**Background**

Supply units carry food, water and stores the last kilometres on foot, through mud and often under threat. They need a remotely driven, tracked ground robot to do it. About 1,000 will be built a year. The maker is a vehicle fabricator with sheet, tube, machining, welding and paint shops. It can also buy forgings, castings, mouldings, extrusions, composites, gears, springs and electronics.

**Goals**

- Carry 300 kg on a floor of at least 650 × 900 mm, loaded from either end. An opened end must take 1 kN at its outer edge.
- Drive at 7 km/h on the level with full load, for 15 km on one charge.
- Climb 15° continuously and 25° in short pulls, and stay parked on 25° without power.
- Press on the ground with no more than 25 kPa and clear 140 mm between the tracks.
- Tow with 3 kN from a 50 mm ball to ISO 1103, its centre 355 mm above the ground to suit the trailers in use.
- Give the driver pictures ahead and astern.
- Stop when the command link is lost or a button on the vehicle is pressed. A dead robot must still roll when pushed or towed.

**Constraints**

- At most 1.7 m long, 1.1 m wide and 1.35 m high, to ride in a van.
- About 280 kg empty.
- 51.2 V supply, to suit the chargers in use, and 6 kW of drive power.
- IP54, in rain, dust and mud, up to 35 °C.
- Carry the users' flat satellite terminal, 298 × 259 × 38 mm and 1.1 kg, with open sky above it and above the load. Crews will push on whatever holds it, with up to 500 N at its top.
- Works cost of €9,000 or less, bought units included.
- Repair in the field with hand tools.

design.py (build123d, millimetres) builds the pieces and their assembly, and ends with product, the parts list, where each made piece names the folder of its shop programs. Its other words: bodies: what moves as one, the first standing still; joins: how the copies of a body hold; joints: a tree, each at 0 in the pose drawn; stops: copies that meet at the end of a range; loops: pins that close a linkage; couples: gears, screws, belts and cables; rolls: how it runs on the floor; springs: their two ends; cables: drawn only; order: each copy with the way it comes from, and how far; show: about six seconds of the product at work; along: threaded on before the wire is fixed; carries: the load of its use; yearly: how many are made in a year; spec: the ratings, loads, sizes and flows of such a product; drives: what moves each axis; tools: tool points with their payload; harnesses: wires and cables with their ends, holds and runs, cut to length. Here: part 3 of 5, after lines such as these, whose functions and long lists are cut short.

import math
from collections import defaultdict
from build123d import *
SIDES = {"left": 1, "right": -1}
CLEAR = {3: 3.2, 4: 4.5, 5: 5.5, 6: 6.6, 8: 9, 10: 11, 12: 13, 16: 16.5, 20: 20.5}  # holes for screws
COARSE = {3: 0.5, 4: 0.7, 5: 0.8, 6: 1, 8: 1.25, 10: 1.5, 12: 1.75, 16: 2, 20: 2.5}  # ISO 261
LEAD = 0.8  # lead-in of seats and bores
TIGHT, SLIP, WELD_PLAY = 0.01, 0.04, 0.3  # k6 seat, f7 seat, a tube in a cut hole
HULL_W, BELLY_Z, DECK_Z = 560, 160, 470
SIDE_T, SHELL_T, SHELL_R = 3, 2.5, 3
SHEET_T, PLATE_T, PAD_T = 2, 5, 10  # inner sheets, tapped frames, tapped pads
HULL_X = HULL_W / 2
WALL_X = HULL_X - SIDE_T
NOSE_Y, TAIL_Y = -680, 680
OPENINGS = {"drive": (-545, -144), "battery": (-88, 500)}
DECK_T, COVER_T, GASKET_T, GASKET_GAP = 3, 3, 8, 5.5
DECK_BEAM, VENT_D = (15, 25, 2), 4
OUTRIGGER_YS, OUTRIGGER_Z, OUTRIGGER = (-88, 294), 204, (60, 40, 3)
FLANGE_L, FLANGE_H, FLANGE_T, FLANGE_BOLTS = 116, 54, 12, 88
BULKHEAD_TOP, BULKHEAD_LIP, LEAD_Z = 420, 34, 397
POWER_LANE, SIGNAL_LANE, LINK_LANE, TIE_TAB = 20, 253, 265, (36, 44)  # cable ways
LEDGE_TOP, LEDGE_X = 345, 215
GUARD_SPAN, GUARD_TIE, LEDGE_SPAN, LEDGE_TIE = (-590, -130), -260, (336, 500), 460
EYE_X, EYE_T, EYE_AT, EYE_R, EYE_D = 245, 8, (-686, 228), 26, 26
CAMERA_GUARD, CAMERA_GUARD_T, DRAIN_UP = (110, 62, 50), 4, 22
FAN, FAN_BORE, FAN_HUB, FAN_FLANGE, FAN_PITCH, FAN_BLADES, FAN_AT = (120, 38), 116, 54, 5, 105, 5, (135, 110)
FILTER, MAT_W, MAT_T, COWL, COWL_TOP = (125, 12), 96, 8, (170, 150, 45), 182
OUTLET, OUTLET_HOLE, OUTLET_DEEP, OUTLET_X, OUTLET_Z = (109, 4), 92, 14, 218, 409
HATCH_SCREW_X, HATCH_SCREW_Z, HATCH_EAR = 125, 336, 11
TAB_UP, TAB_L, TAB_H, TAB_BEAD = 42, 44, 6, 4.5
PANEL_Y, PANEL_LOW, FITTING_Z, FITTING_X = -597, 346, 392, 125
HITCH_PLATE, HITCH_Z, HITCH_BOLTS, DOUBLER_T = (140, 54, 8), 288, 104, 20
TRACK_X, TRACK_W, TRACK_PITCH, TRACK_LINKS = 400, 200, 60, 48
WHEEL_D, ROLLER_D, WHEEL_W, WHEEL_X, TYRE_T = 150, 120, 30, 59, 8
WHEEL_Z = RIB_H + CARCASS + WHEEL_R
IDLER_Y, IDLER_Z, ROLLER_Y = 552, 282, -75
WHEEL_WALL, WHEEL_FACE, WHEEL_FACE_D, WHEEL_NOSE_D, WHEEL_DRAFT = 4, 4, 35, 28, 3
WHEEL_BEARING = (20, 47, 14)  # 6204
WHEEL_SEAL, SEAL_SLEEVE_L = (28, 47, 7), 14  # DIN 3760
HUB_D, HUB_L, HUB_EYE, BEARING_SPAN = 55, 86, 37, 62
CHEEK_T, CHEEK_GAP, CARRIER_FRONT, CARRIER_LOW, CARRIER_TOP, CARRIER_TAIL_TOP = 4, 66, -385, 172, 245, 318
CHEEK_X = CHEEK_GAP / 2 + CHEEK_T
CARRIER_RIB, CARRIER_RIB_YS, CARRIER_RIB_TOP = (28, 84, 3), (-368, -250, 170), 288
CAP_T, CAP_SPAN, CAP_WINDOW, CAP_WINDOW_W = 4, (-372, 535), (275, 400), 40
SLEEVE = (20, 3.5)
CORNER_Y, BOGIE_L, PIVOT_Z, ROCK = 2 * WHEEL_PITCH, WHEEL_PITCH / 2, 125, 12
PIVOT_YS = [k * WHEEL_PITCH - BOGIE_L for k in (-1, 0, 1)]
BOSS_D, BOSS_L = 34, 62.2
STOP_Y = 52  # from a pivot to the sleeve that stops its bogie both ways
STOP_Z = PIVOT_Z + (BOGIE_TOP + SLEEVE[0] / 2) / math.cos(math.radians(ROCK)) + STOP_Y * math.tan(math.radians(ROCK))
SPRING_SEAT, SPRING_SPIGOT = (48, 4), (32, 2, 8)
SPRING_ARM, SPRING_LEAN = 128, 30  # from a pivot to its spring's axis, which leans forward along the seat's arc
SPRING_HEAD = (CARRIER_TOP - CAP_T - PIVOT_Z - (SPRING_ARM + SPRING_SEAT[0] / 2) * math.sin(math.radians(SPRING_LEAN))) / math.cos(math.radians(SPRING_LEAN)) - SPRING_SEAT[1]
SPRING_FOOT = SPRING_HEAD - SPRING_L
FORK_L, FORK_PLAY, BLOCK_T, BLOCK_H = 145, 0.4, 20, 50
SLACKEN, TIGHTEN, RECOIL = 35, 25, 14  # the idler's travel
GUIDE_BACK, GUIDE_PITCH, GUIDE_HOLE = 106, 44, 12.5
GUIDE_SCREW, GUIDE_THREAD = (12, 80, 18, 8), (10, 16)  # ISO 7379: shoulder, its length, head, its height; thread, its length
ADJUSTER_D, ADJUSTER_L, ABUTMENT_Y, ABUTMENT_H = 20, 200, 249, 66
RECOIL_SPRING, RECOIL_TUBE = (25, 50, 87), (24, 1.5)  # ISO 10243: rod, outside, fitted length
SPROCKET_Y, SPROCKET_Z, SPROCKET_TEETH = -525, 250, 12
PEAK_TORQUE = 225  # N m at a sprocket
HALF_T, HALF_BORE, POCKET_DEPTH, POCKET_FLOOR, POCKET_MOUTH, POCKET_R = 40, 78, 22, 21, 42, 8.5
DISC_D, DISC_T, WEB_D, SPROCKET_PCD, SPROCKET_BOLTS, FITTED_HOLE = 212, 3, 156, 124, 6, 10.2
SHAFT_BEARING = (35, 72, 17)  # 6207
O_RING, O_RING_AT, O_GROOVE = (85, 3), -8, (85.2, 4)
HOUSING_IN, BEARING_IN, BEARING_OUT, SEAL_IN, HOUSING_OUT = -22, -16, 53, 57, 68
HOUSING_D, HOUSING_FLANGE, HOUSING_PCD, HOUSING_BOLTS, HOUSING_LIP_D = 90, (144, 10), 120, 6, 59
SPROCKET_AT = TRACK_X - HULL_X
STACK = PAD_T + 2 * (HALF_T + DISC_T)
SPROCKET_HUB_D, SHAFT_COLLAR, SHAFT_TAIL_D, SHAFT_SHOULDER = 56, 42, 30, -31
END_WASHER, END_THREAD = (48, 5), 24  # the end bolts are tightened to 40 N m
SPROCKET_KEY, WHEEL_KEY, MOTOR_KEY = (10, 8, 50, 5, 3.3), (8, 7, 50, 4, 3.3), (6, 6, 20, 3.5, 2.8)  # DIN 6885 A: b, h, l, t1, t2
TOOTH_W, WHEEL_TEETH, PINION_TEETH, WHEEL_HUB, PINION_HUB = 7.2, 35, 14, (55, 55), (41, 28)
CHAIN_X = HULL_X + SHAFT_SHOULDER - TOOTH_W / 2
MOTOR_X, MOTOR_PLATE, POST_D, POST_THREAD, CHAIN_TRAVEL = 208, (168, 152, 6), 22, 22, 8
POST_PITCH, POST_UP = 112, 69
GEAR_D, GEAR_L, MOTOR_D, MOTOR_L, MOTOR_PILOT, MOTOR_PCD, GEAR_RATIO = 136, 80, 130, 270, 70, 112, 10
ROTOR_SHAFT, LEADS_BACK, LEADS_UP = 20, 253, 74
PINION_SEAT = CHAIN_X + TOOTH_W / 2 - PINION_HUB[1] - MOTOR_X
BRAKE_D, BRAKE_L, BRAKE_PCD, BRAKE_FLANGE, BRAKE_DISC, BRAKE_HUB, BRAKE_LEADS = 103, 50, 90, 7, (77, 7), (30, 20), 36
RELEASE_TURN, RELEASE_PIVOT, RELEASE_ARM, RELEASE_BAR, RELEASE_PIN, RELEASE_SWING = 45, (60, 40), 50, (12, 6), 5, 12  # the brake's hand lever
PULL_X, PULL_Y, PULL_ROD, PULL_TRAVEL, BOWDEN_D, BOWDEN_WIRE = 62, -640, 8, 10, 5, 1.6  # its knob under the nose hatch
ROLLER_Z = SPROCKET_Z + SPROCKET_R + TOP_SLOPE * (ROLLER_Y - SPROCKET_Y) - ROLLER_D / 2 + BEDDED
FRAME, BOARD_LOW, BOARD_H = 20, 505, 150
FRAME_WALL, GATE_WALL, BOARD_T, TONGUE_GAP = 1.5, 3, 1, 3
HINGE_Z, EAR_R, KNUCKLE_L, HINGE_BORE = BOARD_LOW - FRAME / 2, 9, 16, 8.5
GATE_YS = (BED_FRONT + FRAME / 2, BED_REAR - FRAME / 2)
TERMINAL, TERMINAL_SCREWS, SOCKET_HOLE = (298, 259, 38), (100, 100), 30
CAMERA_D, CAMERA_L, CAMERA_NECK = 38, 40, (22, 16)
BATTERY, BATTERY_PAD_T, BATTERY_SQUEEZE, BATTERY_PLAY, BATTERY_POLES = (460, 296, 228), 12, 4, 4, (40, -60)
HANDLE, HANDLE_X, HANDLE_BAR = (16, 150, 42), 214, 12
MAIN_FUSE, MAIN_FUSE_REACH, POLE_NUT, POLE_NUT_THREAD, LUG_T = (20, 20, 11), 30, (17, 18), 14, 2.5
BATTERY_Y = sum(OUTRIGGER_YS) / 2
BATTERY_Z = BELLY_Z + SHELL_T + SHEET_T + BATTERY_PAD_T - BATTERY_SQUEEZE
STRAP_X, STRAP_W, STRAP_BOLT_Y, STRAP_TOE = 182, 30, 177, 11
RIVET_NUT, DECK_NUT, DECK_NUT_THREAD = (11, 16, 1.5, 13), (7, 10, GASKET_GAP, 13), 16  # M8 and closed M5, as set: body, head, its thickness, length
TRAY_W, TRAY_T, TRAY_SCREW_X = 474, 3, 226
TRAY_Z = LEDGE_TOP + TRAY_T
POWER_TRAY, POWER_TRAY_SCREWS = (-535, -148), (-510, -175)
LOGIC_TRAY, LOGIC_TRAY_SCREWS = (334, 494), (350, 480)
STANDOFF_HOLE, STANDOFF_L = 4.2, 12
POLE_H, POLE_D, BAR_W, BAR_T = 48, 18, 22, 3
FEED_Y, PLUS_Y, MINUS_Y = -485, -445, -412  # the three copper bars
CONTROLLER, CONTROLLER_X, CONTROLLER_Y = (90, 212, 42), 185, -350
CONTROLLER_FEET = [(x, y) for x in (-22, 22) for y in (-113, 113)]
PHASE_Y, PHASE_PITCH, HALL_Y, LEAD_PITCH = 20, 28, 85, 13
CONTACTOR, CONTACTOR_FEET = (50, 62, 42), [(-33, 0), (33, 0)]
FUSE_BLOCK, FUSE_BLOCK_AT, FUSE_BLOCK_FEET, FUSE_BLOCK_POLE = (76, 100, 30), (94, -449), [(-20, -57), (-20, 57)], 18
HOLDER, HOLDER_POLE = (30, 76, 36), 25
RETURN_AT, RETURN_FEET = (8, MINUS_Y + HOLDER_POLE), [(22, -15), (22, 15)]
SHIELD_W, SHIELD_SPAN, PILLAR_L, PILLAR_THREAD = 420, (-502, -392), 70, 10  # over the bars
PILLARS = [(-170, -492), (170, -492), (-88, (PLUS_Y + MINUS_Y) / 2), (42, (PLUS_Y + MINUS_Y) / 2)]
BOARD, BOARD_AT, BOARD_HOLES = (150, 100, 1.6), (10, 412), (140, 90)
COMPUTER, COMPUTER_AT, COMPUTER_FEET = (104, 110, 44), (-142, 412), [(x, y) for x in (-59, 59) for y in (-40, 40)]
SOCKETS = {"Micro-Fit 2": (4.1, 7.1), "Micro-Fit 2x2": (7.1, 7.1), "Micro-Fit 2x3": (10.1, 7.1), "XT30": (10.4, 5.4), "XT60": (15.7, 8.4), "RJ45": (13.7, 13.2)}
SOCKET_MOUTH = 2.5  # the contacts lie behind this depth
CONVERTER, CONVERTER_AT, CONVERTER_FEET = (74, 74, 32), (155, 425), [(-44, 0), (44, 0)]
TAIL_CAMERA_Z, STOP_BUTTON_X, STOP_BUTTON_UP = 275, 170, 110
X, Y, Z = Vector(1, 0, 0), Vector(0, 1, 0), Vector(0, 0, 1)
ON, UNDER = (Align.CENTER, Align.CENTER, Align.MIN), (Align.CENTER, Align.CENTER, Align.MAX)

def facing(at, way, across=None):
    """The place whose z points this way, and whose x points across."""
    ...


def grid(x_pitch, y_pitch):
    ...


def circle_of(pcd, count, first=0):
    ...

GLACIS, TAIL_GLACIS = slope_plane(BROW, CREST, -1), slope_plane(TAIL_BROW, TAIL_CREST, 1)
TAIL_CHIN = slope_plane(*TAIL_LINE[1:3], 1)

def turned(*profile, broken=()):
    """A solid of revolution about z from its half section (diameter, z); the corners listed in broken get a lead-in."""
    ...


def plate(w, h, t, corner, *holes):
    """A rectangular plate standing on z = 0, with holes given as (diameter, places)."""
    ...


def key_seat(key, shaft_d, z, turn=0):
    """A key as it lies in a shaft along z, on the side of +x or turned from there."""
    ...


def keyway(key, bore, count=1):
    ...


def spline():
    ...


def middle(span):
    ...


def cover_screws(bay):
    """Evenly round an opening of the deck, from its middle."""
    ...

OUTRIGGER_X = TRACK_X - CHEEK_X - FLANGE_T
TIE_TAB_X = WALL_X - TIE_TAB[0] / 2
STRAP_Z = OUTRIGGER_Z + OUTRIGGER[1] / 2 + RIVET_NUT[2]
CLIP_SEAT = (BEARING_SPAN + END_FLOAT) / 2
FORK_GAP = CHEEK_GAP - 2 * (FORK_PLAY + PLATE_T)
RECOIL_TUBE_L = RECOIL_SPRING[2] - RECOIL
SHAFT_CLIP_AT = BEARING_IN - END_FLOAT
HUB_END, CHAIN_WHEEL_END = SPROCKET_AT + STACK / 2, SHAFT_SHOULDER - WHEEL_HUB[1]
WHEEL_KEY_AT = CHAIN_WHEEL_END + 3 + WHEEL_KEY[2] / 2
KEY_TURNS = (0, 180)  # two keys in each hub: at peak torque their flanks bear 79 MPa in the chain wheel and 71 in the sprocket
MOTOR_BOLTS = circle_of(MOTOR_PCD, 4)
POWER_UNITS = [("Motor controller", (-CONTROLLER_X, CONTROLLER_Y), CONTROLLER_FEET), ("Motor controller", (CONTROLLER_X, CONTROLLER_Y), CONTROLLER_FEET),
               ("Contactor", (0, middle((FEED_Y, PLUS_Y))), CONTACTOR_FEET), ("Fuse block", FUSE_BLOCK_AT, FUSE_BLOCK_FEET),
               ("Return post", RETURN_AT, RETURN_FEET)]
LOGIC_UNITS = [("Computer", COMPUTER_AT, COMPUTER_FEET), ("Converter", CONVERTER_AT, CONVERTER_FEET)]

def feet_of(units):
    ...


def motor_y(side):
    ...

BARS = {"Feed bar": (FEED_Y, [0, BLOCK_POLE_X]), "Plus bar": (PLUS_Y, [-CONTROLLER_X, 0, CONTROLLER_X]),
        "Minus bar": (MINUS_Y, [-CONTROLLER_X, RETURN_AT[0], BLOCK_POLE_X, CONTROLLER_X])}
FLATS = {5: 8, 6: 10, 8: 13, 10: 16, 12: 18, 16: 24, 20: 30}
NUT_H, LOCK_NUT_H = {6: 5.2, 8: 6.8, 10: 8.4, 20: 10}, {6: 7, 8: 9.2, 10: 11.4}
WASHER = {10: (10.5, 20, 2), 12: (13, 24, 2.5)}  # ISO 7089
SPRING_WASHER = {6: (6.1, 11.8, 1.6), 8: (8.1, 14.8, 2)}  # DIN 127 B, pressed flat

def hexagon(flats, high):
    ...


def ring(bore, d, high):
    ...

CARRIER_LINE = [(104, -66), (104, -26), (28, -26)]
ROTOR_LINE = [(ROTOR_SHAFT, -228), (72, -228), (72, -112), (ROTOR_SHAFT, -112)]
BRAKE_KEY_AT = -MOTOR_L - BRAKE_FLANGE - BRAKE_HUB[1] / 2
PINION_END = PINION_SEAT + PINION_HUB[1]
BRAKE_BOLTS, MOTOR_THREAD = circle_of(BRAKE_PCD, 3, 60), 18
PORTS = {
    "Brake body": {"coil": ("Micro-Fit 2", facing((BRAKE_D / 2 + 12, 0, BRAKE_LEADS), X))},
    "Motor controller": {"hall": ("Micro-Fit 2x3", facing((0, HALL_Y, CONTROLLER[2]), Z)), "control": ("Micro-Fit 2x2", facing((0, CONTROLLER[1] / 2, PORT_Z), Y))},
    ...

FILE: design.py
def with_sockets(name, case):
    with BuildPart() as piece:
        add(case)
        for kind, mouth in PORTS[name].values():
            with Locations(mouth):
                Box(*SOCKETS[kind], SOCKET_MOUTH, align=UNDER, mode=Mode.SUBTRACT)
    return piece.part


def make_gearmotor_case():
    with BuildPart() as case:
        add(turned((0, -MOTOR_L), (MOTOR_D, -MOTOR_L), (MOTOR_D, 34 - MOTOR_L), (MOTOR_D - 14, 34 - MOTOR_L), (MOTOR_D - 14, -GEAR_L), (GEAR_D, -GEAR_L),
                   (GEAR_D, 0), (MOTOR_PILOT, 0), (MOTOR_PILOT, 5), (0, 5), broken=[8]))
        with BuildSketch(Plane.XY.offset(-GEAR_L)), PolarLocations(MOTOR_D / 2 - 5, 24):  # cooling fins
            Rectangle(9, 4)
        extrude(amount=GEAR_L + 34 - MOTOR_L)
        with Locations((0, 0, -LEADS_BACK)), PolarLocations(MOTOR_D / 2, 18):  # here its own fan draws the air that it blows along the fins
            Box(6, 12, 20, mode=Mode.SUBTRACT)
        with Locations((LEADS_UP, 0, -LEADS_BACK)):  # the leads' outlet
            Box(30, 56, 24, align=(Align.MAX, Align.CENTER, Align.CENTER))
        room = [(ROTOR_SHAFT, -MOTOR_L), *ROTOR_LINE, (ROTOR_SHAFT, CARRIER_LINE[0][1]), *CARRIER_LINE, (CARRIER_LINE[-1][0], 5)]
        plays = [0, -0.1, -0.1, 0.1, 0.1, -0.1, -0.1, 0.1, 0.1, 0]
        add(turned((0, -MOTOR_L), *[(d + 0.1, z + play) for (d, z), play in zip(room, plays)], (0, 5)), mode=Mode.SUBTRACT)
        with Locations(*MOTOR_BOLTS):
            Cylinder(8 / 2, MOTOR_THREAD, align=UNDER, mode=Mode.SUBTRACT)
        with Locations(*[(x, y, -MOTOR_L) for x, y in BRAKE_BOLTS]):
            Cylinder(5 / 2, MOTOR_THREAD, align=ON, mode=Mode.SUBTRACT)
    return case.part


def make_gearmotor_rotor():
    tail, sun = BRAKE_KEY_AT - 16, -40
    with BuildPart() as rotor:
        add(turned((0, tail), (ROTOR_SHAFT, tail), *ROTOR_LINE, (ROTOR_SHAFT, sun), (0, sun), broken=[1]))
        add(key_seat(MOTOR_KEY, ROTOR_SHAFT, BRAKE_KEY_AT), mode=Mode.SUBTRACT)
    return rotor.part


def make_gearmotor_output():
    with BuildPart() as output:
        add(turned((0, -39), (ROTOR_SHAFT + 1, -39), (ROTOR_SHAFT + 1, CARRIER_LINE[0][1]), *CARRIER_LINE, (CARRIER_LINE[-1][0], PINION_SEAT),
                   (16, PINION_SEAT), (16, PINION_END + 22), (0, PINION_END + 22)))
        with BuildSketch(Plane.XY.offset(PINION_SEAT)):
            add(spline())
        extrude(amount=PINION_HUB[1] - 1)
    return output.part


RELEASE = Plane.XZ.rotated((0, 0, RELEASE_TURN))
RELEASE_EYE = RELEASE_PIVOT[0] + RELEASE_ARM


def make_brake_body():
    disc, thick = BRAKE_DISC
    with BuildPart() as body:
        add(ring(BRAKE_HUB[0] + 1, BRAKE_D, BRAKE_L))
        with BuildSketch(Plane.XY.offset(BRAKE_FLANGE - 0.1)):  # released, the disc runs free between three sleeves
            Circle(BRAKE_D / 2)
            with Locations(*BRAKE_BOLTS):
                Circle((BRAKE_PCD - disc) / 2 - 1, mode=Mode.SUBTRACT)
        extrude(amount=thick + 0.2, mode=Mode.SUBTRACT)
        with Locations(*BRAKE_BOLTS):
            Hole(CLEAR[5] / 2)
        with Locations(PORTS["Brake body"]["coil"][1]):
            Box(16, 16, 16, align=UNDER)
        wide, gap = RELEASE_BAR[0], RELEASE_BAR[1] + 0.2
        with BuildSketch(*[RELEASE.offset(s * (gap / 2 + 2)) for s in (-1, 1)]), Locations((RELEASE_PIVOT[0] - wide / 2, RELEASE_PIVOT[1])):
            SlotCenterToCenter(wide, wide)  # the lever's fork
        extrude(amount=2, both=True)
        with BuildSketch(RELEASE), Locations(RELEASE_PIVOT):
            Circle(RELEASE_PIN / 2)
        extrude(amount=gap / 2, both=True)
        with BuildSketch(Plane.XY.rotated((0, 0, RELEASE_TURN))):  # the arm that the cable's sheath ends in
            with Locations((middle((BRAKE_D / 2, RELEASE_EYE)) + 3, 0)):
                RectangleRounded(RELEASE_EYE - BRAKE_D / 2 + 10, 14, 1)
            with Locations((RELEASE_EYE, 0)):
                Circle(BOWDEN_D / 2 + 0.1, mode=Mode.SUBTRACT)
        extrude(amount=BRAKE_FLANGE - 1)
    return with_sockets("Brake body", body.part)


def make_brake_lever():  # its link to the armature lies inside the brake
    with BuildPart() as lever:
        with BuildSketch(RELEASE), Locations(RELEASE_PIVOT):
            with Locations((RELEASE_ARM / 2, 0)):
                SlotCenterToCenter(RELEASE_ARM, RELEASE_BAR[0])
            Circle(RELEASE_PIN / 2 + SLIP, mode=Mode.SUBTRACT)
        extrude(amount=RELEASE_BAR[1] / 2, both=True)
    return lever.part


def make_brake_disc():
    with BuildPart() as disc:
        with Locations((0, 0, BRAKE_FLANGE)):
            Cylinder(BRAKE_DISC[0] / 2, BRAKE_DISC[1], align=ON)
            Cylinder(BRAKE_HUB[0] / 2, BRAKE_HUB[1], align=ON)
        Hole(ROTOR_SHAFT / 2)
        extrude(keyway(MOTOR_KEY, ROTOR_SHAFT), amount=BRAKE_L, mode=Mode.SUBTRACT)
    return disc.part


# ---------------------------------------------------------------- Bought: electrical units

UNIT_FOOT_T, POLE_THREAD = 4, 16


def stud(d):
    """A terminal stud with its nut, which leaves room for a ring terminal."""
    with BuildPart() as post:
        Cylinder(d / 2, 2 * d, align=ON)
        with Locations((0, 0, 2.5)):
            add(hexagon(FLATS[d], NUT_H[d]))
    return post.part


def unit(size, feet, poles=(), studs=(), stud_d=8):
    """A case on screwed feet, with tapped poles for copper bars and studs for ring terminals."""
    with BuildPart() as case:
        add(plate(*size, 5))
        with BuildSketch(), Locations(*feet):
            RectangleRounded(18, 18, 3)
        extrude(amount=UNIT_FOOT_T)
        with Locations(*feet):
            Hole(CLEAR[5] / 2)
        for x, y in [*poles, *studs]:
            with Locations((x, y, 0)):
                Cylinder(POLE_D / 2, POLE_H, align=ON)
            with Locations((x, y, POLE_H)):
                if (x, y) in poles:
                    Cylinder(8 / 2, POLE_THREAD, align=UNDER, mode=Mode.SUBTRACT)
                else:
                    add(stud(stud_d))
    return case.part


CONTROLLER_POLES = [(0, PLUS_Y - CONTROLLER_Y), (0, MINUS_Y - CONTROLLER_Y)]
PHASE_STUDS = [(0, PHASE_Y + k * PHASE_PITCH) for k in (-1, 0, 1)]
FUSE_BLOCK_STUD = (FUSE_BLOCK_POLE, FEED_Y - FUSE_BLOCK_AT[1])
CONTACTOR_POLES = [(0, s * (PLUS_Y - FEED_Y) / 2) for s in (-1, 1)]
FUSE_BLOCK_POLES = [(-FUSE_BLOCK_POLE, y - FUSE_BLOCK_AT[1]) for y in (FEED_Y, MINUS_Y)]
RETURN_POLES = [(0, -HOLDER_POLE)]


def make_motor_controller():
    return with_sockets("Motor controller", unit(CONTROLLER, CONTROLLER_FEET, CONTROLLER_POLES, PHASE_STUDS, 6))


def make_contactor():
    return with_sockets("Contactor", unit(CONTACTOR, CONTACTOR_FEET, CONTACTOR_POLES))


def make_fuse_block():
    return with_sockets("Fuse block", unit(FUSE_BLOCK, FUSE_BLOCK_FEET, FUSE_BLOCK_POLES, [FUSE_BLOCK_STUD]))


MAIN_FUSE_LUG = (0, -MAIN_FUSE_REACH, LUG_T + MAIN_FUSE[2])


def make_main_fuse():
    """Its bar lies on the plus pole; the fuse sits between that bar and the lead's lug, on an insulated stud."""
    wide, long, high = MAIN_FUSE
    with BuildPart() as fuse:
        with Locations((0, -MAIN_FUSE_REACH / 2, 0)):
            add(plate(wide, MAIN_FUSE_REACH + long, LUG_T, 3, (CLEAR[8], [(0, MAIN_FUSE_REACH / 2)])))
        with Locations((0, -MAIN_FUSE_REACH, LUG_T)):
            add(plate(*MAIN_FUSE, 3))
            Cylinder(8 / 2, high + POLE_NUT_THREAD, align=ON)
    return fuse.part


def make_return_post():
    return unit(HOLDER, RETURN_FEET, RETURN_POLES, [(0, HOLDER_POLE)])


def finned(size, feet):
    with BuildPart() as case:
        add(unit(size, feet))
        with Locations((0, 0, size[2])), GridLocations(9, 0, int(size[0] / 9) - 1, 1):
            Box(5, size[1], 6, align=UNDER, mode=Mode.SUBTRACT)
    return case.part


def make_computer():
    return with_sockets("Computer", finned(COMPUTER, COMPUTER_FEET))


def make_converter():
    return with_sockets("Converter", finned(CONVERTER, CONVERTER_FEET))


BATTERY_POLE_H = 8
BATTERY_LUGS = [(s * BATTERY_POLES[0], BATTERY_POLES[1], BATTERY[2] + BATTERY_POLE_H) for s in (-1, 1)]


def make_battery():
    with BuildPart() as battery:
        Box(*BATTERY, align=ON)
        fillet(battery.edges(), 5)
        for x, y, _ in BATTERY_LUGS:
            with Locations((x, y, BATTERY[2])):
                Cylinder(POLE_D / 2, BATTERY_POLE_H, align=ON)
                Cylinder(8 / 2, BATTERY_POLE_H + POLE_NUT_THREAD, align=ON)
        thick, wide, high = HANDLE
        with BuildSketch(*[Plane.YZ.offset(s * HANDLE_X) for s in (-1, 1)]), Locations((0, BATTERY[2])):
            RectangleRounded(wide, 2 * high, 2 * HANDLE_BAR)
            RectangleRounded(wide - 2 * HANDLE_BAR, 2 * (high - HANDLE_BAR), HANDLE_BAR, mode=Mode.SUBTRACT)
        extrude(amount=thick / 2, both=True)
    return with_sockets("Battery", battery.part)


def panel_fitting(*outside):  # the sealing washer that it comes with is drawn as part of its collar
    """A fitting on an M22 neck: its collar lies on z = 0, and the neck points to -z."""
    neck, long = CAMERA_NECK
    return turned((0, -long), (neck, -long), (neck, 0), *outside)


def make_camera():
    return with_sockets("Camera", panel_fitting((CAMERA_D, 0), (CAMERA_D, CAMERA_L), (CAMERA_D - 6, CAMERA_L), (20, CAMERA_L - 6), (0, CAMERA_L - 4)))


def make_vent():
    return panel_fitting((30, 0), (30, 7), (24, 10), (0, 10))


def make_charge_socket():
    return panel_fitting((34, 0), (34, 4), (28, 4), (28, 10), (32, 10), (32, 24), (0, 24))


def make_release_bush():
    with BuildPart() as bush:
        add(panel_fitting((30, 0), (30, 6), (0, 6)))
        Hole(BOWDEN_D / 2 + 0.1)
        with Locations((0, 0, -PULL_TRAVEL - 2)):
            Cylinder(PULL_ROD / 2 + SLIP, 2 * PULL_TRAVEL, align=ON, mode=Mode.SUBTRACT)
    return bush.part


def make_release_knob():
    return turned((0, -PULL_TRAVEL), (PULL_ROD, -PULL_TRAVEL), (PULL_ROD, 6), (14, 6), (14, 20), (34, 24), (34, 30), (26, 34), (0, 34))

def make_fan_frame():
    """The air leaves it at z = 0."""
    side, deep = FAN
    with BuildPart() as frame:
        with Locations((0, 0, 0), (0, 0, deep - FAN_FLANGE)):
            add(plate(side, side, FAN_FLANGE, 6))
        with BuildSketch():
            Circle(side / 2 - 0.2)
            with GridLocations(FAN_PITCH, FAN_PITCH, 2, 2):
                Circle(FAN_FLANGE)
        extrude(amount=deep)
        Hole(FAN_BORE / 2)
        with GridLocations(FAN_PITCH, FAN_PITCH, 2, 2):
            Hole(CLEAR[4] / 2)
        with BuildSketch():
            Circle(FAN_HUB / 2)
            with PolarLocations(0, 2, angular_range=180):
                Rectangle(FAN_BORE + 2, FAN_FLANGE)
        extrude(amount=FAN_FLANGE)
    return frame.part


def make_fan_rotor():  # flat blades
    low, high = FAN_FLANGE + 0.4, FAN[1] - 1
    with BuildPart() as rotor:
        for k in range(FAN_BLADES):
            with BuildSketch(Plane.YZ.rotated((0, 0, k * 360 / FAN_BLADES)).offset(FAN_HUB / 4)), Locations((0, middle((low, high)))):
                Rectangle(1.3 * (high - low), 1.5, rotation=42)
            extrude(amount=FAN_BORE / 2)
        with Locations((0, 0, low)):
            Cylinder(FAN_HUB / 2, high - low, align=ON)
            Cylinder(FAN_BORE / 2 - 1.5, high - low, align=ON, mode=Mode.INTERSECT)
    return rotor.part


def louvres(width):
    with BuildSketch() as slots:
        with GridLocations(0, 12, 1, round(width / 12)):
            RectangleRounded(width, 10, 2)
    return slots.sketch


def make_inlet_mat():
    side, thick = FILTER
    with BuildPart() as mat:
        with Locations((0, (MAT_W - side) / 4, thick / 2)):  # it slides out toward -y
            Box(MAT_W, (MAT_W + side) / 2, MAT_T)
    return mat.part


def make_air_filter():
    side, thick = FILTER
    with BuildPart() as case:
        add(plate(side, side, thick, 6, (4, grid(FAN_PITCH, FAN_PITCH))))
        extrude(louvres(MAT_W - 2), amount=thick, mode=Mode.SUBTRACT)
        add(make_inlet_mat(), mode=Mode.SUBTRACT)
    return case.part


OUTLET_BODY, OUTLET_WALL = OUTLET_HOLE - 0.2, 1.5


def make_outlet_mat():
    side = OUTLET_BODY - 2 * OUTLET_WALL
    return plate(side, side, MAT_T, 3 - OUTLET_WALL)


def make_air_outlet():
    (side, thick), body, wall = OUTLET, OUTLET_BODY, OUTLET_WALL
    x, catch = body / 2, -SHEET_T - 0.1
    with BuildPart() as case:
        with BuildSketch():
            RectangleRounded(body, body, 3)
            RectangleRounded(body - 2 * wall, body - 2 * wall, 3 - wall, mode=Mode.SUBTRACT)
        extrude(amount=-OUTLET_DEEP)
        with BuildSketch(Plane.XZ):  # a barb in the middle of each side wall
            Polygon((x - 1, catch), (x - 1, catch - 6), (x, catch - 6), (x + 0.7, catch), align=None)
            mirror(about=Plane.YZ)
        extrude(amount=8, both=True)
        add(plate(side, side, thick, 4))
        extrude(louvres(body - 6), amount=thick, mode=Mode.SUBTRACT)
    return case.part


STOP_TRAVEL, STOP_COLLAR, STOP_BLOCK, STOP_DEEP, STOP_SCREWS = 5, 11, (38, 10), 47, 28


def make_stop_button():
    return panel_fitting((30, 0), (30, STOP_COLLAR), (16.1, STOP_COLLAR), (16.1, 6), (18.1, 6), (18.1, -STOP_TRAVEL), (0, -STOP_TRAVEL))


def make_stop_button_head():
    return turned((0, 0), (18, 0), (18, 6), (16, 6), (16, 20), (40, 24), (40, 32), (30, 38), (0, 39))


def make_stop_button_contacts():
    with BuildPart() as contacts:
        with Locations((0, 0, -CAMERA_NECK[1])):
            Box(29.5, 29.5, 3, align=UNDER)
            Box(*STOP_BLOCK, STOP_DEEP - CAMERA_NECK[1], align=UNDER)
    return contacts.part


ISOLATOR, ISOLATOR_STUDS = (66, 56, 30), (20, 44)  # body; its studs' distance from the middle and from the panel


def make_isolator():
    """It stands behind the panel, whose back is z = 0; y is up."""
    neck, long = CAMERA_NECK
    with BuildPart() as switch:
        Box(*ISOLATOR, align=UNDER)
        Cylinder(neck / 2, long, align=ON)
        with BuildSketch(Plane.XZ), Locations((0, long + 14)):
            RectangleRounded(20, 32, 4)
        extrude(amount=3, both=True)
        for s in (-1, 1):
            with Locations((s * ISOLATOR_STUDS[0], 0, -ISOLATOR[2])):
                Box(POLE_D, 4, 24, align=(Align.CENTER, Align.MAX, Align.MAX))
            with Locations(Location((s * ISOLATOR_STUDS[0], 0, -ISOLATOR_STUDS[1]), (-90, 0, 0))):
                add(stud(8))
    return switch.part


def make_terminal():
    with BuildPart() as terminal:
        add(plate(*TERMINAL, 12))
        with GridLocations(*TERMINAL_SCREWS, 2, 2):
            Cylinder(5 / 2, 12, align=ON, mode=Mode.SUBTRACT)
    return with_sockets("Terminal", terminal.part)


# ---------------------------------------------------------------- Where each copy sits, what holds it, and the order of assembly

places, bodies = defaultdict(list), defaultdict(list, hull=[])
joins, joints, stops, loops, couples, springs, cables, drives, order = [], [], [], [], [], [], [], [], []


def axis_of(place):
    return Plane(place).z_dir


def put(piece, place, body="hull"):
    places[piece].append(place)
    bodies[body].append(f"{piece}-{len(places[piece])}")
    return bodies[body][-1]


def fit(steps, names, way=None, travel=60, **more):
    names = [names] if isinstance(names, str) else list(names)
    steps.append({"put": names, **({"from": way, "travel": travel} if way else {}), **more})
    return names[0] if len(names) == 1 else names


def group(steps, name):
    """Steps that are done aside, before their result is fitted as @name."""
    steps.append({"group": name, "steps": []})
    return steps[-1]["steps"]


def join(kind, first, *others):
    joins.extend([first, other, kind] for other in others)
    return first


def fasten(steps, piece, spots, body="hull", travel=40):
    """Screws, nuts or rivets that come along their own axes, which are parallel."""
    return fit(steps, [put(piece, spot, body) for spot in spots], axis_of(spots[0]), travel)


def lifted(spots, by):
    return [spot * Pos(0, 0, by) for spot in spots]


def lowered(*moves):
    """The way out of the hull: these moves, then up through the deck."""
    return {"path": [*moves, Z * (DECK_Z - BELLY_Z + 20)]}


def fasten_inside(piece, spots, travel, *moves):
    return fit(order, [put(piece, spot) for spot in spots], **lowered(axis_of(spots[0]) * travel, *moves))


def place_of(copy):
    piece, number = copy.rsplit("-", 1)
    return places[piece][int(number) - 1]


def every(piece):
    return [f"{piece}-{k + 1}" for k in range(len(places[piece]))]


def lock(screws, *hosts):
    for screw in [screws] if isinstance(screws, str) else screws:
        join("glue", screw, min(hosts, key=lambda host: (place_of(host).position - place_of(screw).position).length))


def joint(name, kind, on, at, axis, **more):
    joints.append({"name": name, "type": kind, "on": on, "moves": name, "at": at, "axis": axis, **more})
    return name


def bearing(steps, piece, place, shaft, turning, still):
    """Presses a ball bearing onto its shaft by the inner ring; the outer ring later slides into its bore."""
    inner, outer = put(f"{piece} inner ring", place, turning), put(f"{piece} outer ring", place, still)
    join("press", inner, shaft)
    fit(steps, [inner, outer], axis_of(place), 150)


FLIP = Rot(180, 0, 0)
FRONT_BULKHEAD_Y, REAR_BULKHEAD_Y = (y + s * (OUTRIGGER[0] / 2 + SHEET_T) for s, y in zip((-1, 1), OUTRIGGER_YS))
DECK_LOW, FLOOR_TOP = DECK_Z - DECK_T, BELLY_Z + SHELL_T


def weld_hull():
    """All seams are MIG welded."""
    steps = group(order, "hull weldment")
    floor = fit(steps, put("Hull floor", Pos(0, 0, BELLY_Z)))
    fit(steps, join("weld", put("Battery tray", Pos(0, BATTERY_Y, FLOOR_TOP)), floor), Z)
    bow = group(steps, "nose")
    nose = fit(bow, put("Nose plate", Location()))
    panel = fit(bow, join("weld", put("Switch panel", Location()), nose), Y, 120)
    doubler = fit(bow, join("weld", put("Hitch doubler", facing((0, NOSE_Y + SHELL_T, HITCH_Z), Y)), nose), Y, 120)
    fit(bow, [join("weld", put("Tow eye", Pos(s * EYE_X, 0, 0)), nose) for s in (-1, 1)], -Y)
    fit(bow, [join("weld", put("Hatch tab", GLACIS.location * Pos(s * HATCH_SCREW_X, TAB_UP, 0)), nose) for s in (-1, 1)], GLACIS.z_dir)
    fit(bow, join("weld", put("Hatch hood", Location()), nose), GLACIS.z_dir)
    fit(steps, "@nose", -Y)
    tail = fit(steps, put("Tail plate", Location()), Y)
    fit(steps, join("weld", put("Camera guard", Pos(0, TAIL_Y, TAIL_CAMERA_Z)), tail), Y)
    fit(steps, join("weld", put("Fan cowl", TAIL_GLACIS.location * Pos(FAN_AT[0], COWL_TOP)), tail), TAIL_GLACIS.z_dir)
    bulkheads = fit(steps, [put("Bulkhead", Pos(0, FRONT_BULKHEAD_Y, 0)), put("Bulkhead", Pos(0, REAR_BULKHEAD_Y, 0) * Rot(0, 0, 180))], Z, 320)
    join("weld", floor, nose, tail, *bulkheads)
    tubes = fit(steps, [join("weld", put("Outrigger", facing((-s * OUTRIGGER_X, y, OUTRIGGER_Z), Z, s * X)), wall) for s, y, wall in zip((1, -1), OUTRIGGER_YS, bulkheads)], X, 650)
    walls = []
    for side, s in SIDES.items():
        flank = group(steps, f"{side} hull side")
        walls.append(fit(flank, put("Hull side", Pos(s * (HULL_X - SIDE_T / 2), 0, 0))))
        inside = [put("Housing ring", facing((s * WALL_X, SPROCKET_Y, SPROCKET_Z), -s * X, Z))]
        inside += [put("Motor post", facing((s * WALL_X, motor_y(side) + way * POST_PITCH / 2, SPROCKET_Z + z), -s * X))
                   for z in (POST_UP, -POST_UP) for way in (-1, 1)]
        shelves = [put(piece, Pos(s * middle((LEDGE_X, WALL_X)), middle(span), LEDGE_TOP - PLATE_T / 2) * Rot(0, 90 - s * 90, 0) * Pos(0, 0, -PLATE_T / 2))
                   for piece, span in (("Chain guard", GUARD_SPAN), ("Tray ledge", LEDGE_SPAN))]
        shelves.append(put("Tie tab", facing((s * TIE_TAB_X, BATTERY_Y, BULKHEAD_TOP - SIDE_T), Z, s * X)))
        join("weld", walls[-1], *fit(flank, inside, -s * X), *fit(flank, shelves, -s * X, 80), floor, nose, panel, doubler, tail, *bulkheads, *tubes)
        join("weld", inside[0], shelves[0], floor)
        fit(steps, f"@{side} hull side", s * X, 160)
        fit(steps, [join("weld", put("Outrigger flange", facing((s * OUTRIGGER_X, y, OUTRIGGER_Z), s * X)), tube) for y, tube in zip(OUTRIGGER_YS, tubes)], s * X)
    top = group(steps, "deck")
    deck = fit(top, put("Deck frame", Pos(0, 0, DECK_LOW)))
    beam_y = middle((OPENINGS["drive"][1], OPENINGS["battery"][0]))
    beam = fit(top, put("Deck beam", Pos(-WALL_X, beam_y, DECK_LOW - DECK_BEAM[1] / 2)), -Z)
    join("weld", deck, beam, nose, tail, *walls)
    fit(steps, "@deck", Z)
    fit(order, "@hull weldment")
    for end, tube in zip((-1, 1), tubes):
        join("crimp", tube, *fasten(order, "Rivet nut", [Pos(s * STRAP_X, BATTERY_Y + end * STRAP_BOLT_Y, STRAP_Z - RIVET_NUT[2]) for s in (-1, 1)]))
    join("crimp", deck, *fasten(order, "Deck nut", [Pos(x, middle(span) + y, DECK_Z) for bay, span in OPENINGS.items() for x, y in cover_screws(bay)]))
    join("press", nose, *fasten_inside("Hatch nut", [facing((s * HATCH_SCREW_X, NOSE_Y + SHELL_T, HATCH_SCREW_Z), Y) for s in (-1, 1)], 160))
    fit(order, [put("Lead grommet", facing((s * POWER_LANE, FRONT_BULKHEAD_Y, LEAD_Z), Y)) for s in (-1, 1)], **lowered(-60 * Y))


def build_drive(side, s):
    out, axis = s * X, facing((s * HULL_X, SPROCKET_Y, SPROCKET_Z), s * X, -Y)
    track = joint(f"{side} track", "hinge", "hull", axis.position, X)

    def at(z):
        return axis * Pos(0, 0, z)

    steps = group(order, f"{side} cartridge")
    housing = fit(steps, put("Bearing housing", axis))
    spindle = group(steps, f"{side} output shaft")
    shaft = fit(spindle, put("Output shaft", axis, track))
    wide = SHAFT_BEARING[2]
    for spot in (at(BEARING_OUT - wide), at(BEARING_IN + wide) * FLIP):
        bearing(spindle, "Shaft bearing", spot, shaft, track, "hull")
    fit(steps, f"@{side} output shaft", -out, 220)
    fit(steps, join("snap", put("Shaft circlip", at(SHAFT_CLIP_AT) * FLIP), housing), -out)
    fit(steps, join("press", put("Shaft seal", at(SEAL_IN)), housing), out, 130)
    fit(steps, put("Housing O-ring", at(O_RING_AT)), -out)
    for turn in KEY_TURNS:
        seat = axis * Rot(0, 0, turn)
        fit(steps, [put("Sprocket key", seat * Pos(SHAFT_BEARING[0] / 2, 0, SPROCKET_AT), track), put("Chain wheel key", seat * Pos(SHAFT_TAIL_D / 2, 0, WHEEL_KEY_AT), track)],
            Plane(seat).x_dir, 80)
    fit(order, f"@{side} cartridge", out, 160)
    lock(fasten(order, "Cap screw M10x25", [axis * Pos(x, y, HOUSING_FLANGE[1]) for x, y in circle_of(HOUSING_PCD, HOUSING_BOLTS)]), *every("Housing ring"))
    chain_wheel = fit(order, put("Chain wheel", at(CHAIN_X - HULL_X) * FLIP, track), **lowered(-70 * out, 90 * Y))
    fit(order, put("End washer", at(CHAIN_WHEEL_END) * FLIP, track), **lowered(-40 * out, 90 * Y))
    lock(fit(order, put("Bolt M12x25", at(CHAIN_WHEEL_END - END_WASHER[1]) * FLIP, track), **lowered(-50 * out, 90 * Y)), shaft)

    motor = facing((s * MOTOR_X, motor_y(side), SPROCKET_Z), out, -Y)
    upright = facing(motor.position, out, Z)
    output = joint(f"{side} pinion", "hinge", "hull", motor.position, X)
    spinning = joint(f"{side} rotor", "hinge", "hull", motor.position, X)
    steps = group(order, f"{side} gearmotor")
    case, rotor, carrier = fit(steps, [put("Gearmotor case", upright), put("Gearmotor rotor", motor, spinning), put("Gearmotor output", motor, output)])
    fit(steps, put("Motor key", motor * Pos(ROTOR_SHAFT / 2, 0, BRAKE_KEY_AT), spinning), -Y, 80)
    tail, lever = Pos(0, 0, -MOTOR_L) * FLIP, f"{side} brake lever"
    fit(steps, [put("Brake body", upright * tail), put("Brake lever", upright * tail, lever), put("Brake disc", motor * tail, spinning)], -out)
    pivot = upright * tail * RELEASE.location * Pos(*RELEASE_PIVOT)
    joint(lever, "hinge", "hull", pivot.position, -axis_of(pivot), range=[0, RELEASE_SWING])
    lock(fasten(steps, "Cap screw M5x60", [upright * tail * Pos(x, y, BRAKE_L) for x, y in BRAKE_BOLTS], travel=80), case)
    fit(steps, put("Motor plate", upright), out, 80)
    lock(fasten(steps, "Bolt M8x20", [motor * Pos(x, y, MOTOR_PLATE[2]) for x, y in MOTOR_BOLTS]), case)
    pinion = fit(steps, put("Chain pinion", motor * Pos(0, 0, CHAIN_X - MOTOR_X) * FLIP, output), out)
    fasten(steps, "Flange nut", [motor * Pos(0, 0, PINION_END)], output)
    fit(order, f"@{side} gearmotor", **lowered(7 * Z, -75 * out, -50 * Y))
    # The upper bolts take a spanner from above, the lower ones a socket on an extension along the motor
    for z, moves in ((POST_UP, (30, 20 * Z, -20 * Y)), (-POST_UP, (MOTOR_L + BRAKE_L + 50, -20 * Y))):
        slots = [upright * Pos(z, way * POST_PITCH / 2, 0) * FLIP for way in (-1, 1)]
        fasten_inside("Washer M10", slots, *moves)
        lock(fasten_inside("Bolt M10x25", lifted(slots, WASHER[10][2]), *moves), *every("Motor post"))
    chain = fit(order, put(f"{side.title()} chain", facing((s * CHAIN_X, SPROCKET_Y, SPROCKET_Z), X)), in_place="opened")  # at its connecting link
    couples.append({"follows": output, "drive": track, "between": [pinion, chain_wheel], "belt": chain})
    couples.append({"follows": spinning, "drive": output, "ratio": GEAR_RATIO, "between": [rotor, carrier], "unit": True})
    drives.append({"joint": track, "by": [case, rotor], "rated": 135, "peak": PEAK_TORQUE, "speed": 1440, "brake": True})

    steps = group(order, f"{side} sprocket")
    hub = fit(steps, put("Sprocket hub", at(SPROCKET_AT), track))
    fit(steps, join("weld", put("Sprocket web", at(SPROCKET_AT), track), hub), out)
    for way in (-1, 1):
        half = fit(steps, put("Sprocket half", at(SPROCKET_AT + way * (PAD_T + HALF_T) / 2), track), way * out, 80)
        fit(steps, put("Guide disc", at(SPROCKET_AT + way * (STACK - DISC_T) / 2), track), way * out)
    fasten(steps, "Cap screw M10x110", [axis * Pos(x, y, HUB_END) for x, y in circle_of(SPROCKET_PCD, SPROCKET_BOLTS)], track, 120)
    fasten(steps, "Lock nut M10", [axis * Pos(x, y, HUB_END - STACK) * FLIP for x, y in circle_of(SPROCKET_PCD, SPROCKET_BOLTS)], track)
    fit(order, f"@{side} sprocket", out, 140)
    fit(order, put("End washer", at(HUB_END), track), out)
    lock(fasten(order, "Bolt M12x25", [at(HUB_END + END_WASHER[1])], track), shaft)
    return track, half


def build_running_gear(side, s, track, sprocket):
    out = s * X

    def at(x, y, z):
        return facing((s * (TRACK_X + x), y, z), out)

    def centred(x, y, z):
        return Pos(s * (TRACK_X + x), y, z)

    def on_spring(y, along):
        return centred(0, y, PIVOT_Z) * Rot(SPRING_LEAN, 0, 0) * Pos(0, SPRING_ARM, along)

    stations = []

    def hub_tube(name, y, z, body, kind="Road"):
        tube = put("Hub tube", at(0, y, z), body)
        stations.append((joint(f"{side} {name}", "hinge", body, at(0, y, z).position, X), at(0, y, z), tube, body, kind))
        return tube

    steps = group(order, f"{side} running gear")
    inner = fit(steps, put("Carrier cheek", centred(CHEEK_T / 2 - CHEEK_X, 0, 0)))
    bolts = [(y + way * FLANGE_BOLTS / 2, OUTRIGGER_Z) for y in OUTRIGGER_YS for way in (-1, 1)]
    join("weld", inner, *fit(steps, [put("Carrier sleeve", at(0, y, z)) for y, z in bolts], out))
    buffers = fit(steps, [put("Carrier sleeve", at(0, y + STOP_Y, STOP_Z)) for y in PIVOT_YS], out)
    cap = fit(steps, put("Carrier cap", centred(0, middle(CAP_SPAN), CARRIER_TOP - CAP_T)), out, 80)
    perches = fit(steps, [put("Spring perch", on_spring(y, SPRING_HEAD)) for y in PIVOT_YS], out, 80)
    for y, perch in zip(PIVOT_YS, perches):
        spot = on_spring(y, SPRING_HEAD - SPRING_SPIGOT[2] / 2)
        join("weld", perch, fit(steps, put("Spring spigot", spot), -axis_of(spot)))
    abutment = fit(steps, join("weld", put("Abutment", facing((s * TRACK_X, ABUTMENT_Y + PAD_T, CARRIER_TOP + ABUTMENT_H / 2), -Y)), cap), Z, 100)
    # The wheels at the belt's corners are fixed, so that its length and tension don't change with the ground
    tubes = fit(steps, [hub_tube("wheel 1", -CORNER_Y, WHEEL_Z, "hull"), hub_tube("wheel 5", CORNER_Y, WHEEL_Z, "hull"),
                        hub_tube("return roller", ROLLER_Y, ROLLER_Z, "hull", "Return")], out, 90)
    outer = fit(steps, put("Carrier cheek", centred(CHEEK_X - CHEEK_T / 2, 0, 0)), out)
    for cheek in (inner, outer):
        join("weld", cheek, cap, abutment, *tubes, *buffers, *perches)
    join("weld", outer, *fit(steps, [put("Carrier rib", at(CHEEK_X, y, CARRIER_RIB_TOP - CARRIER_RIB[1] / 2)) for y in CARRIER_RIB_YS], out))
    for number, (y, buffer) in enumerate(zip(PIVOT_YS, buffers), 2):
        bogie = joint(f"{side} bogie {number}", "hinge", "hull", at(0, y, PIVOT_Z).position, X, range=[0, ROCK])
        aside, foot = group(steps, bogie), on_spring(y, SPRING_FOOT)
        beam = fit(aside, put("Bogie beam", centred(0, y, PIVOT_Z), bogie))
        boss = put("Bogie boss", at(0, y, PIVOT_Z), bogie)
        join("weld", beam, *fit(aside, [boss, hub_tube(f"wheel {number}", y + BOGIE_L, WHEEL_Z, bogie)], out))
        seat = fit(aside, put("Spring seat", foot * Pos(0, 0, -SPRING_SEAT[1]), bogie), axis_of(foot))
        join("weld", seat, beam, fit(aside, put("Spring spigot", foot * Pos(0, 0, SPRING_SPIGOT[2] / 2), bogie), axis_of(foot)))
        for spot in (at(BOSS_L / 2, y, PIVOT_Z), at(-BOSS_L / 2, y, PIVOT_Z) * FLIP):
            join("press", fasten(aside, "Bogie bush", [spot], bogie), boss)
        coil = fit(aside, put("Bogie spring", foot), axis_of(foot))
        springs.append({"copy": coil, "from": [bogie, foot.position], "to": ["hull", on_spring(y, SPRING_HEAD).position]})
        # It is lifted in with its toe low, and swung up until the spring sits on its perch
        fit(steps, f"@{bogie}", -Z, 160, turn={"at": centred(0, y, STOP_Z + SLEEVE[0] / 2).position, "axis": X, "angle": -ROCK})
        fit(steps, put("Bogie pin", at(CHEEK_X, y, PIVOT_Z) * FLIP), out, 120)
        fasten(steps, "Flange nut", [at(-CHEEK_X, y, PIVOT_Z) * FLIP])
        stops.extend({"joint": bogie, "at": angle, "between": [beam, buffer]} for angle in (0, ROCK))

    # The spring pushes the screw aft until its head meets the abutment; the screw sets the fork, and gives way with it to a stone
    screw_at, turns = facing((s * TRACK_X, ABUTMENT_Y, IDLER_Z), -Y), 360 / COARSE[ADJUSTER_D]
    seated = screw_at * FLIP * Pos(0, 0, PAD_T)
    pushed = seated * Pos(0, 0, RECOIL_SPRING[2])
    recoil = joint(f"{side} recoil", "slide", "hull", pushed.position, -Y, range=[0, RECOIL])
    adjuster = joint(f"{side} adjuster", "hinge", recoil, screw_at.position, Y, range=[-TIGHTEN * turns, SLACKEN * turns])
    setting = joints[-1]
    fork = joint(f"{side} tensioner", "slide", recoil, at(0, IDLER_Y, IDLER_Z).position, Y, range=[-SLACKEN, TIGHTEN])
    aside = group(steps, recoil)
    washer = fit(aside, put("Recoil washer", pushed, recoil))
    guide = fit(aside, join("weld", put("Recoil tube", pushed * Pos(0, 0, -RECOIL_TUBE_L / 2), recoil), washer), -Y)
    coil = fit(aside, put("Recoil spring", seated, recoil), -Y, 100)
    springs.append({"copy": coil, "from": ["hull", seated.position], "to": [recoil, pushed.position]})
    fit(steps, f"@{recoil}", Z, 80)
    screw = fasten(steps, "Bolt M20x200", [screw_at], adjuster, 210)
    setting["holds_by"] = [screw, abutment]
    for k in (0, 1):  # the first draws the spring to its length, the second jams it
        fasten(steps, "Thin nut M20", [pushed * Pos(0, 0, PLATE_T + k * NUT_H[ADJUSTER_D])], adjuster, 190)
    aside = group(steps, fork)
    block = fit(aside, put("Fork block", facing((s * TRACK_X, IDLER_Y - FORK_L, IDLER_Z), Y), fork))
    prongs = [fit(aside, put("Fork plate", centred(way * (FORK_GAP + PLATE_T) / 2, IDLER_Y, IDLER_Z), fork), way * out) for way in (-1, 1)]
    tube = fit(aside, hub_tube("idler", IDLER_Y, IDLER_Z, fork), out, 90)
    for prong in prongs:
        join("weld", prong, block, tube)
    fit(steps, f"@{fork}", Y, 140)
    heads = [at(GUIDE_SCREW[1] / 2, IDLER_Y - GUIDE_BACK, IDLER_Z + way * GUIDE_PITCH / 2) for way in (-1, 1)]
    shoulders = [head * FLIP * Pos(0, 0, GUIDE_SCREW[1]) for head in heads]  # the nuts tighten on these, and leave the fork free to slide
    fasten(steps, "Washer M12", lifted(heads, -WASHER[12][2]), fork)
    pin = fasten(steps, "Guide screw", heads, fork, 110)[0]
    fasten(steps, "Washer M12", lifted(shoulders, -WASHER[12][2]), fork)
    fasten(steps, "Washer M10", shoulders, fork)
    fasten(steps, "Lock nut M10", lifted(shoulders, WASHER[10][2]), fork)
    couples.append({"follows": fork, "drive": adjuster, "ratio": -1 / turns, "between": [block, screw]})
    stops.extend({"joint": fork, "at": end, "between": [pin, outer]} for end in (-SLACKEN, TIGHTEN))
    stops.extend({"joint": recoil, "at": end, "between": [piece, abutment]} for end, piece in ((0, screw), (RECOIL, guide)))

    belt = put("Track", centred(0, 0, 0))
    for name, place, tube, body, kind in stations:
        ends = (place, place * FLIP)
        aside = group(steps, f"{name} axle")
        axle = fit(aside, put("Axle", place, name))
        for end in ends:
            bearing(aside, "Wheel bearing", end * Pos(0, 0, BEARING_SPAN / 2 - WHEEL_BEARING[2]), axle, name, body)
        clips = [join("snap", put("Wheel circlip", spot, body), tube) for spot in lifted(ends, CLIP_SEAT)]
        fit(steps, clips[1], -out)
        fit(steps, f"@{name} axle", out, 150)
        fit(steps, clips[0], out)
        for end in ends:
            join("press", fasten(steps, "Wheel seal", [end * Pos(0, 0, HUB_L / 2 - LEAD - WHEEL_SEAL[2])], body, 60), tube)  # packed with grease
            fit(steps, put("Seal sleeve", end * Pos(0, 0, BEARING_SPAN / 2) * FLIP, name), axis_of(end))
            dish, rubber = (put(f"{kind} {piece}", end * Pos(0, 0, WHEEL_X), name) for piece in ("wheel", "tyre"))
            join("overmould", rubber, dish)
            aside = group(steps, f"tyred {dish.lower()}")
            fit(aside, dish)
            fit(aside, rubber, in_place="poured")  # moulded and vulcanised onto the rim
            fit(steps, f"@tyred {dish.lower()}", axis_of(end))
            fasten(steps, "Flange nut", [end * Pos(0, 0, WHEEL_X + WHEEL_FACE)], name)
        couples.append({"follows": name, "drive": track, "between": [rubber, sprocket], "belt": belt})
    fit(order, f"@{side} running gear", out, 200)
    lock(fasten(order, "Cap screw M12x90", [at(CHEEK_X, y, z) for y, z in bolts], travel=100), *every("Outrigger flange"))
    fit(order, belt, in_place="wound")  # endless: it is levered over the wheels with the idler drawn back


def fit_tray(name, screws, units, pillars=()):
    steps = group(order, name.lower())
    tray = fit(steps, put(name, Pos(0, 0, LEDGE_TOP)))
    join("press", tray, *fasten(steps, "Clinch nut", [Pos(x, y, LEDGE_TOP) * FLIP for x, y in [*feet_of(units), *pillars]]))
    fit(steps, [put(piece, Pos(x, y, TRAY_Z)) for piece, (x, y), _ in units], Z)
    fasten(steps, "Cap screw M5x10", [Pos(x, y, TRAY_Z + UNIT_FOOT_T) for x, y in feet_of(units)], travel=80)
    fit(order, f"@{name.lower()}", Z, 180)
    fasten(order, "Button screw M5x10", [Pos(s * TRAY_SCREW_X, y, TRAY_Z) for s in (-1, 1) for y in screws], travel=180)
    return steps, tray


POLE_Z, BOARD_LEVEL = TRAY_Z + POLE_H, LEDGE_TOP + STANDOFF_L
STOP_BUTTON = TAIL_GLACIS.location * Pos(-STOP_BUTTON_X, STOP_BUTTON_UP, 0)


def fit_cooling():
    wall, inward = TAIL_GLACIS.location * Pos(*FAN_AT), -TAIL_GLACIS.z_dir
    back = wall * Pos(0, 0, -SHELL_T - FAN[1])
    fit(order, [put("Air filter", wall), put("Inlet mat", wall)], -TAIL_GLACIS.y_dir, 150)
    fit(order, [put("Fan frame", back), put("Fan rotor", back, joint("fan", "hinge", "hull", back.position, inward))], **lowered(10 * inward, -200 * Y))
    lock(fasten_inside("Cap screw M4x50", [back * Pos(x, y, 0) * FLIP for x, y in grid(FAN_PITCH, FAN_PITCH)], 55, -120 * Y), "Air filter-1")
    for s in (-1, 1):
        place = facing((s * OUTLET_X, PANEL_Y, OUTLET_Z), Y)
        parts = [join("snap", put("Air outlet", place), "Switch panel-1"), put("Outlet mat", place * FLIP)]
        fit(order, parts, **lowered(18 * Y, -8 * Z, 42 * Y, -s * 60 * X, 30 * Y))


def fit_release(side, s):
    """Pulled and twisted, the knob holds one brake off without power, so that the robot can be pushed or towed."""
    place, knob, lever = Pos(-s * PULL_X, PULL_Y, PANEL_LOW + SHEET_T), f"{side} brake release", f"{side} brake lever"
    parts = fit(order, [put("Release bush", place), put("Release knob", place, knob)], path=[20 * Z, -90 * Y])
    fasten_inside("Panel nut", [place * Pos(0, 0, -SHEET_T) * FLIP], 25, 130 * Y)
    joint(knob, "slide", "hull", place.position, Z, range=[0, PULL_TRAVEL], holds_by=parts)
    arm = f"Brake lever-{1 + (s > 0)}"
    couples.append({"follows": lever, "drive": knob, "ratio": RELEASE_SWING / PULL_TRAVEL, "cable": True})
    stop, eye = ((place_of(arm) * RELEASE.location * Pos(RELEASE_EYE, z)).position for z in (0, RELEASE_PIVOT[1] - RELEASE_BAR[0] / 2))
    start, bend = place.position - CAMERA_NECK[1] * Z, 11 * BOWDEN_D
    over = stop + bend * (s * X - Y)  # between the left motor and the tray
    way = [["hull", *point] for point in ((start, -Z), (start + bend * (Y - Z), Y), (over - 2 * bend * Y, Y), (over, Y), (stop, -s * X))]
    cables.append({"d": BOWDEN_D, "finish": "black plastic", "through": way})
    cables.append({"d": BOWDEN_WIRE, "finish": "steel", "through": [[knob, place.position - PULL_TRAVEL * Z, -Z], *way, [lever, eye, -s * X]]})


def fit_electrics():
    fittings = [("Vent", TAIL_CHIN.location * Pos(0, DRAIN_UP, 0), SHELL_T), ("Charge socket", facing((FITTING_X, PANEL_Y - SHEET_T, FITTING_Z), -Y), SHEET_T),
                ("Camera", facing((0, TAIL_Y, TAIL_CAMERA_Z), Y), SHELL_T), ("Stop button", STOP_BUTTON, SHELL_T)]
    for piece, place, wall in fittings:
        parts = [put(piece, place)]
        if piece == "Stop button":
            parts.append(put("Stop button head", place, "stop button"))
            joint("stop button", "slide", "hull", place.position, -axis_of(place), range=[0, STOP_TRAVEL], holds_by=parts)
            stops.extend({"joint": "stop button", "at": end, "between": parts} for end in (0, STOP_TRAVEL))
        fit(order, parts, axis_of(place), 130)
        fasten_inside("Panel nut", [place * Pos(0, 0, -wall) * FLIP], 25, -math.copysign(200, place.position.Y) * Y)
    fit(order, put("Stop button contacts", STOP_BUTTON), **lowered(-20 * axis_of(STOP_BUTTON), -200 * Y))
    fit(order, put("Isolator", facing((0, PANEL_Y, FITTING_Z), -Y)), **lowered(110 * Y))
    fasten(order, "Panel nut", [facing((0, PANEL_Y - SHEET_T, FITTING_Z), -Y)], travel=130)

    steps, _ = fit_tray("Power tray", POWER_TRAY_SCREWS, POWER_UNITS, PILLARS)
    fit(steps, [put(name, Pos((poles[0] + poles[-1]) / 2, y, POLE_Z)) for name, (y, poles) in BARS.items()], Z)
    spots = [Pos(x, y, POLE_Z + BAR_T) for y, poles in BARS.values() for x in poles]
    fasten(steps, "Spring washer M8", spots)
    fasten(steps, "Bolt M8x16", lifted(spots, SPRING_WASHER[8][2]))
    pillars = [Pos(x, y, TRAY_Z) for x, y in PILLARS]
    fasten(steps, "Pillar", pillars, travel=80)
    steps, tray = fit_tray("Logic tray", LOGIC_TRAY_SCREWS, LOGIC_UNITS)
    corners = [Pos(*BOARD_AT) * Pos(x, y) for x, y in grid(*BOARD_HOLES)]
    join("press", tray, *fit(steps, [put("Standoff", corner * Pos(0, 0, LEDGE_TOP)) for corner in corners], -Z))
    fit(steps, put("Control board", Pos(*BOARD_AT, BOARD_LEVEL)), Z)
    fasten(steps, "Cap screw M3x8", [corner * Pos(0, 0, BOARD_LEVEL + BOARD[2]) for corner in corners])

    fit(order, [join("glue", put("Battery pad", Pos(s * STRAP_X, BATTERY_Y, FLOOR_TOP + SHEET_T)), "Battery tray-1") for s in (-1, 1)], Z, 350)
    fit(order, put("Battery", Pos(0, BATTERY_Y, BATTERY_Z)), Z, 350)
    poles = [place_of("Battery-1") * Pos(*seat) for seat in BATTERY_LUGS]
    fit(order, put("Main fuse", poles[0]), Z, 100)
    fit(order, [put("Battery strap", Pos(s * STRAP_X, BATTERY_Y, STRAP_Z)) for s in (-1, 1)], Z, 300)
    fasten(order, "Cap screw M8x20", [Pos(x, BATTERY_Y + y, STRAP_Z + SIDE_T) for x, y in grid(2 * STRAP_X, 2 * STRAP_BOLT_Y)], travel=300)
    fasten(order, "Pole nut", lifted([*poles, poles[0] * Pos(*MAIN_FUSE_LUG)], LUG_T), travel=100)
    fit(order, put("Bar shield", Pos(0, middle(SHIELD_SPAN), TRAY_Z + PILLAR_L)), Z, 100)
    fasten(order, "Button screw M5x10", lifted(pillars, PILLAR_L + SHEET_T), travel=100)


def weld_board(steps, plane, length, kind, body="hull"):
    """A mitred tube frame about the plane's origin, with its slotted sheet on the inner side, -z."""
    x, y = (length - FRAME) / 2, (BOARD_H - FRAME) / 2
    sheet = fit(steps, put(f"{kind} sheet", plane * Pos(0, 0, -FRAME / 2 - BOARD_T), body))
    rails = fit(steps, [put(f"{kind} rail", plane * Pos(-x, -y), body), put(f"{kind} rail", plane * Pos(-x, y) * FLIP, body)], axis_of(plane))
    stiles = fit(steps, [put("Board stile", plane * Pos(x, -y) * Rot(0, 0, 90), body), put("Board stile", plane * Pos(-x, -y) * Rot(0, 0, 90) * FLIP, body)], axis_of(plane))
    join("weld", sheet, *rails, *stiles)
    for rail in rails:
        join("weld", rail, *stiles)
    return rails, stiles, sheet

def beside_hinge(x, end):
    """An upright plane through a gate's hinge: its x runs into the bed, its y up."""
    return facing((x, GATE_YS[end > 0], HINGE_Z), -end * X, -end * Y)


def in_corner(x, end, at):
    """A point of that plane, facing the middle of the bed."""
    return facing((beside_hinge(x, end) * Pos(*at)).position, -math.copysign(1, x) * X)
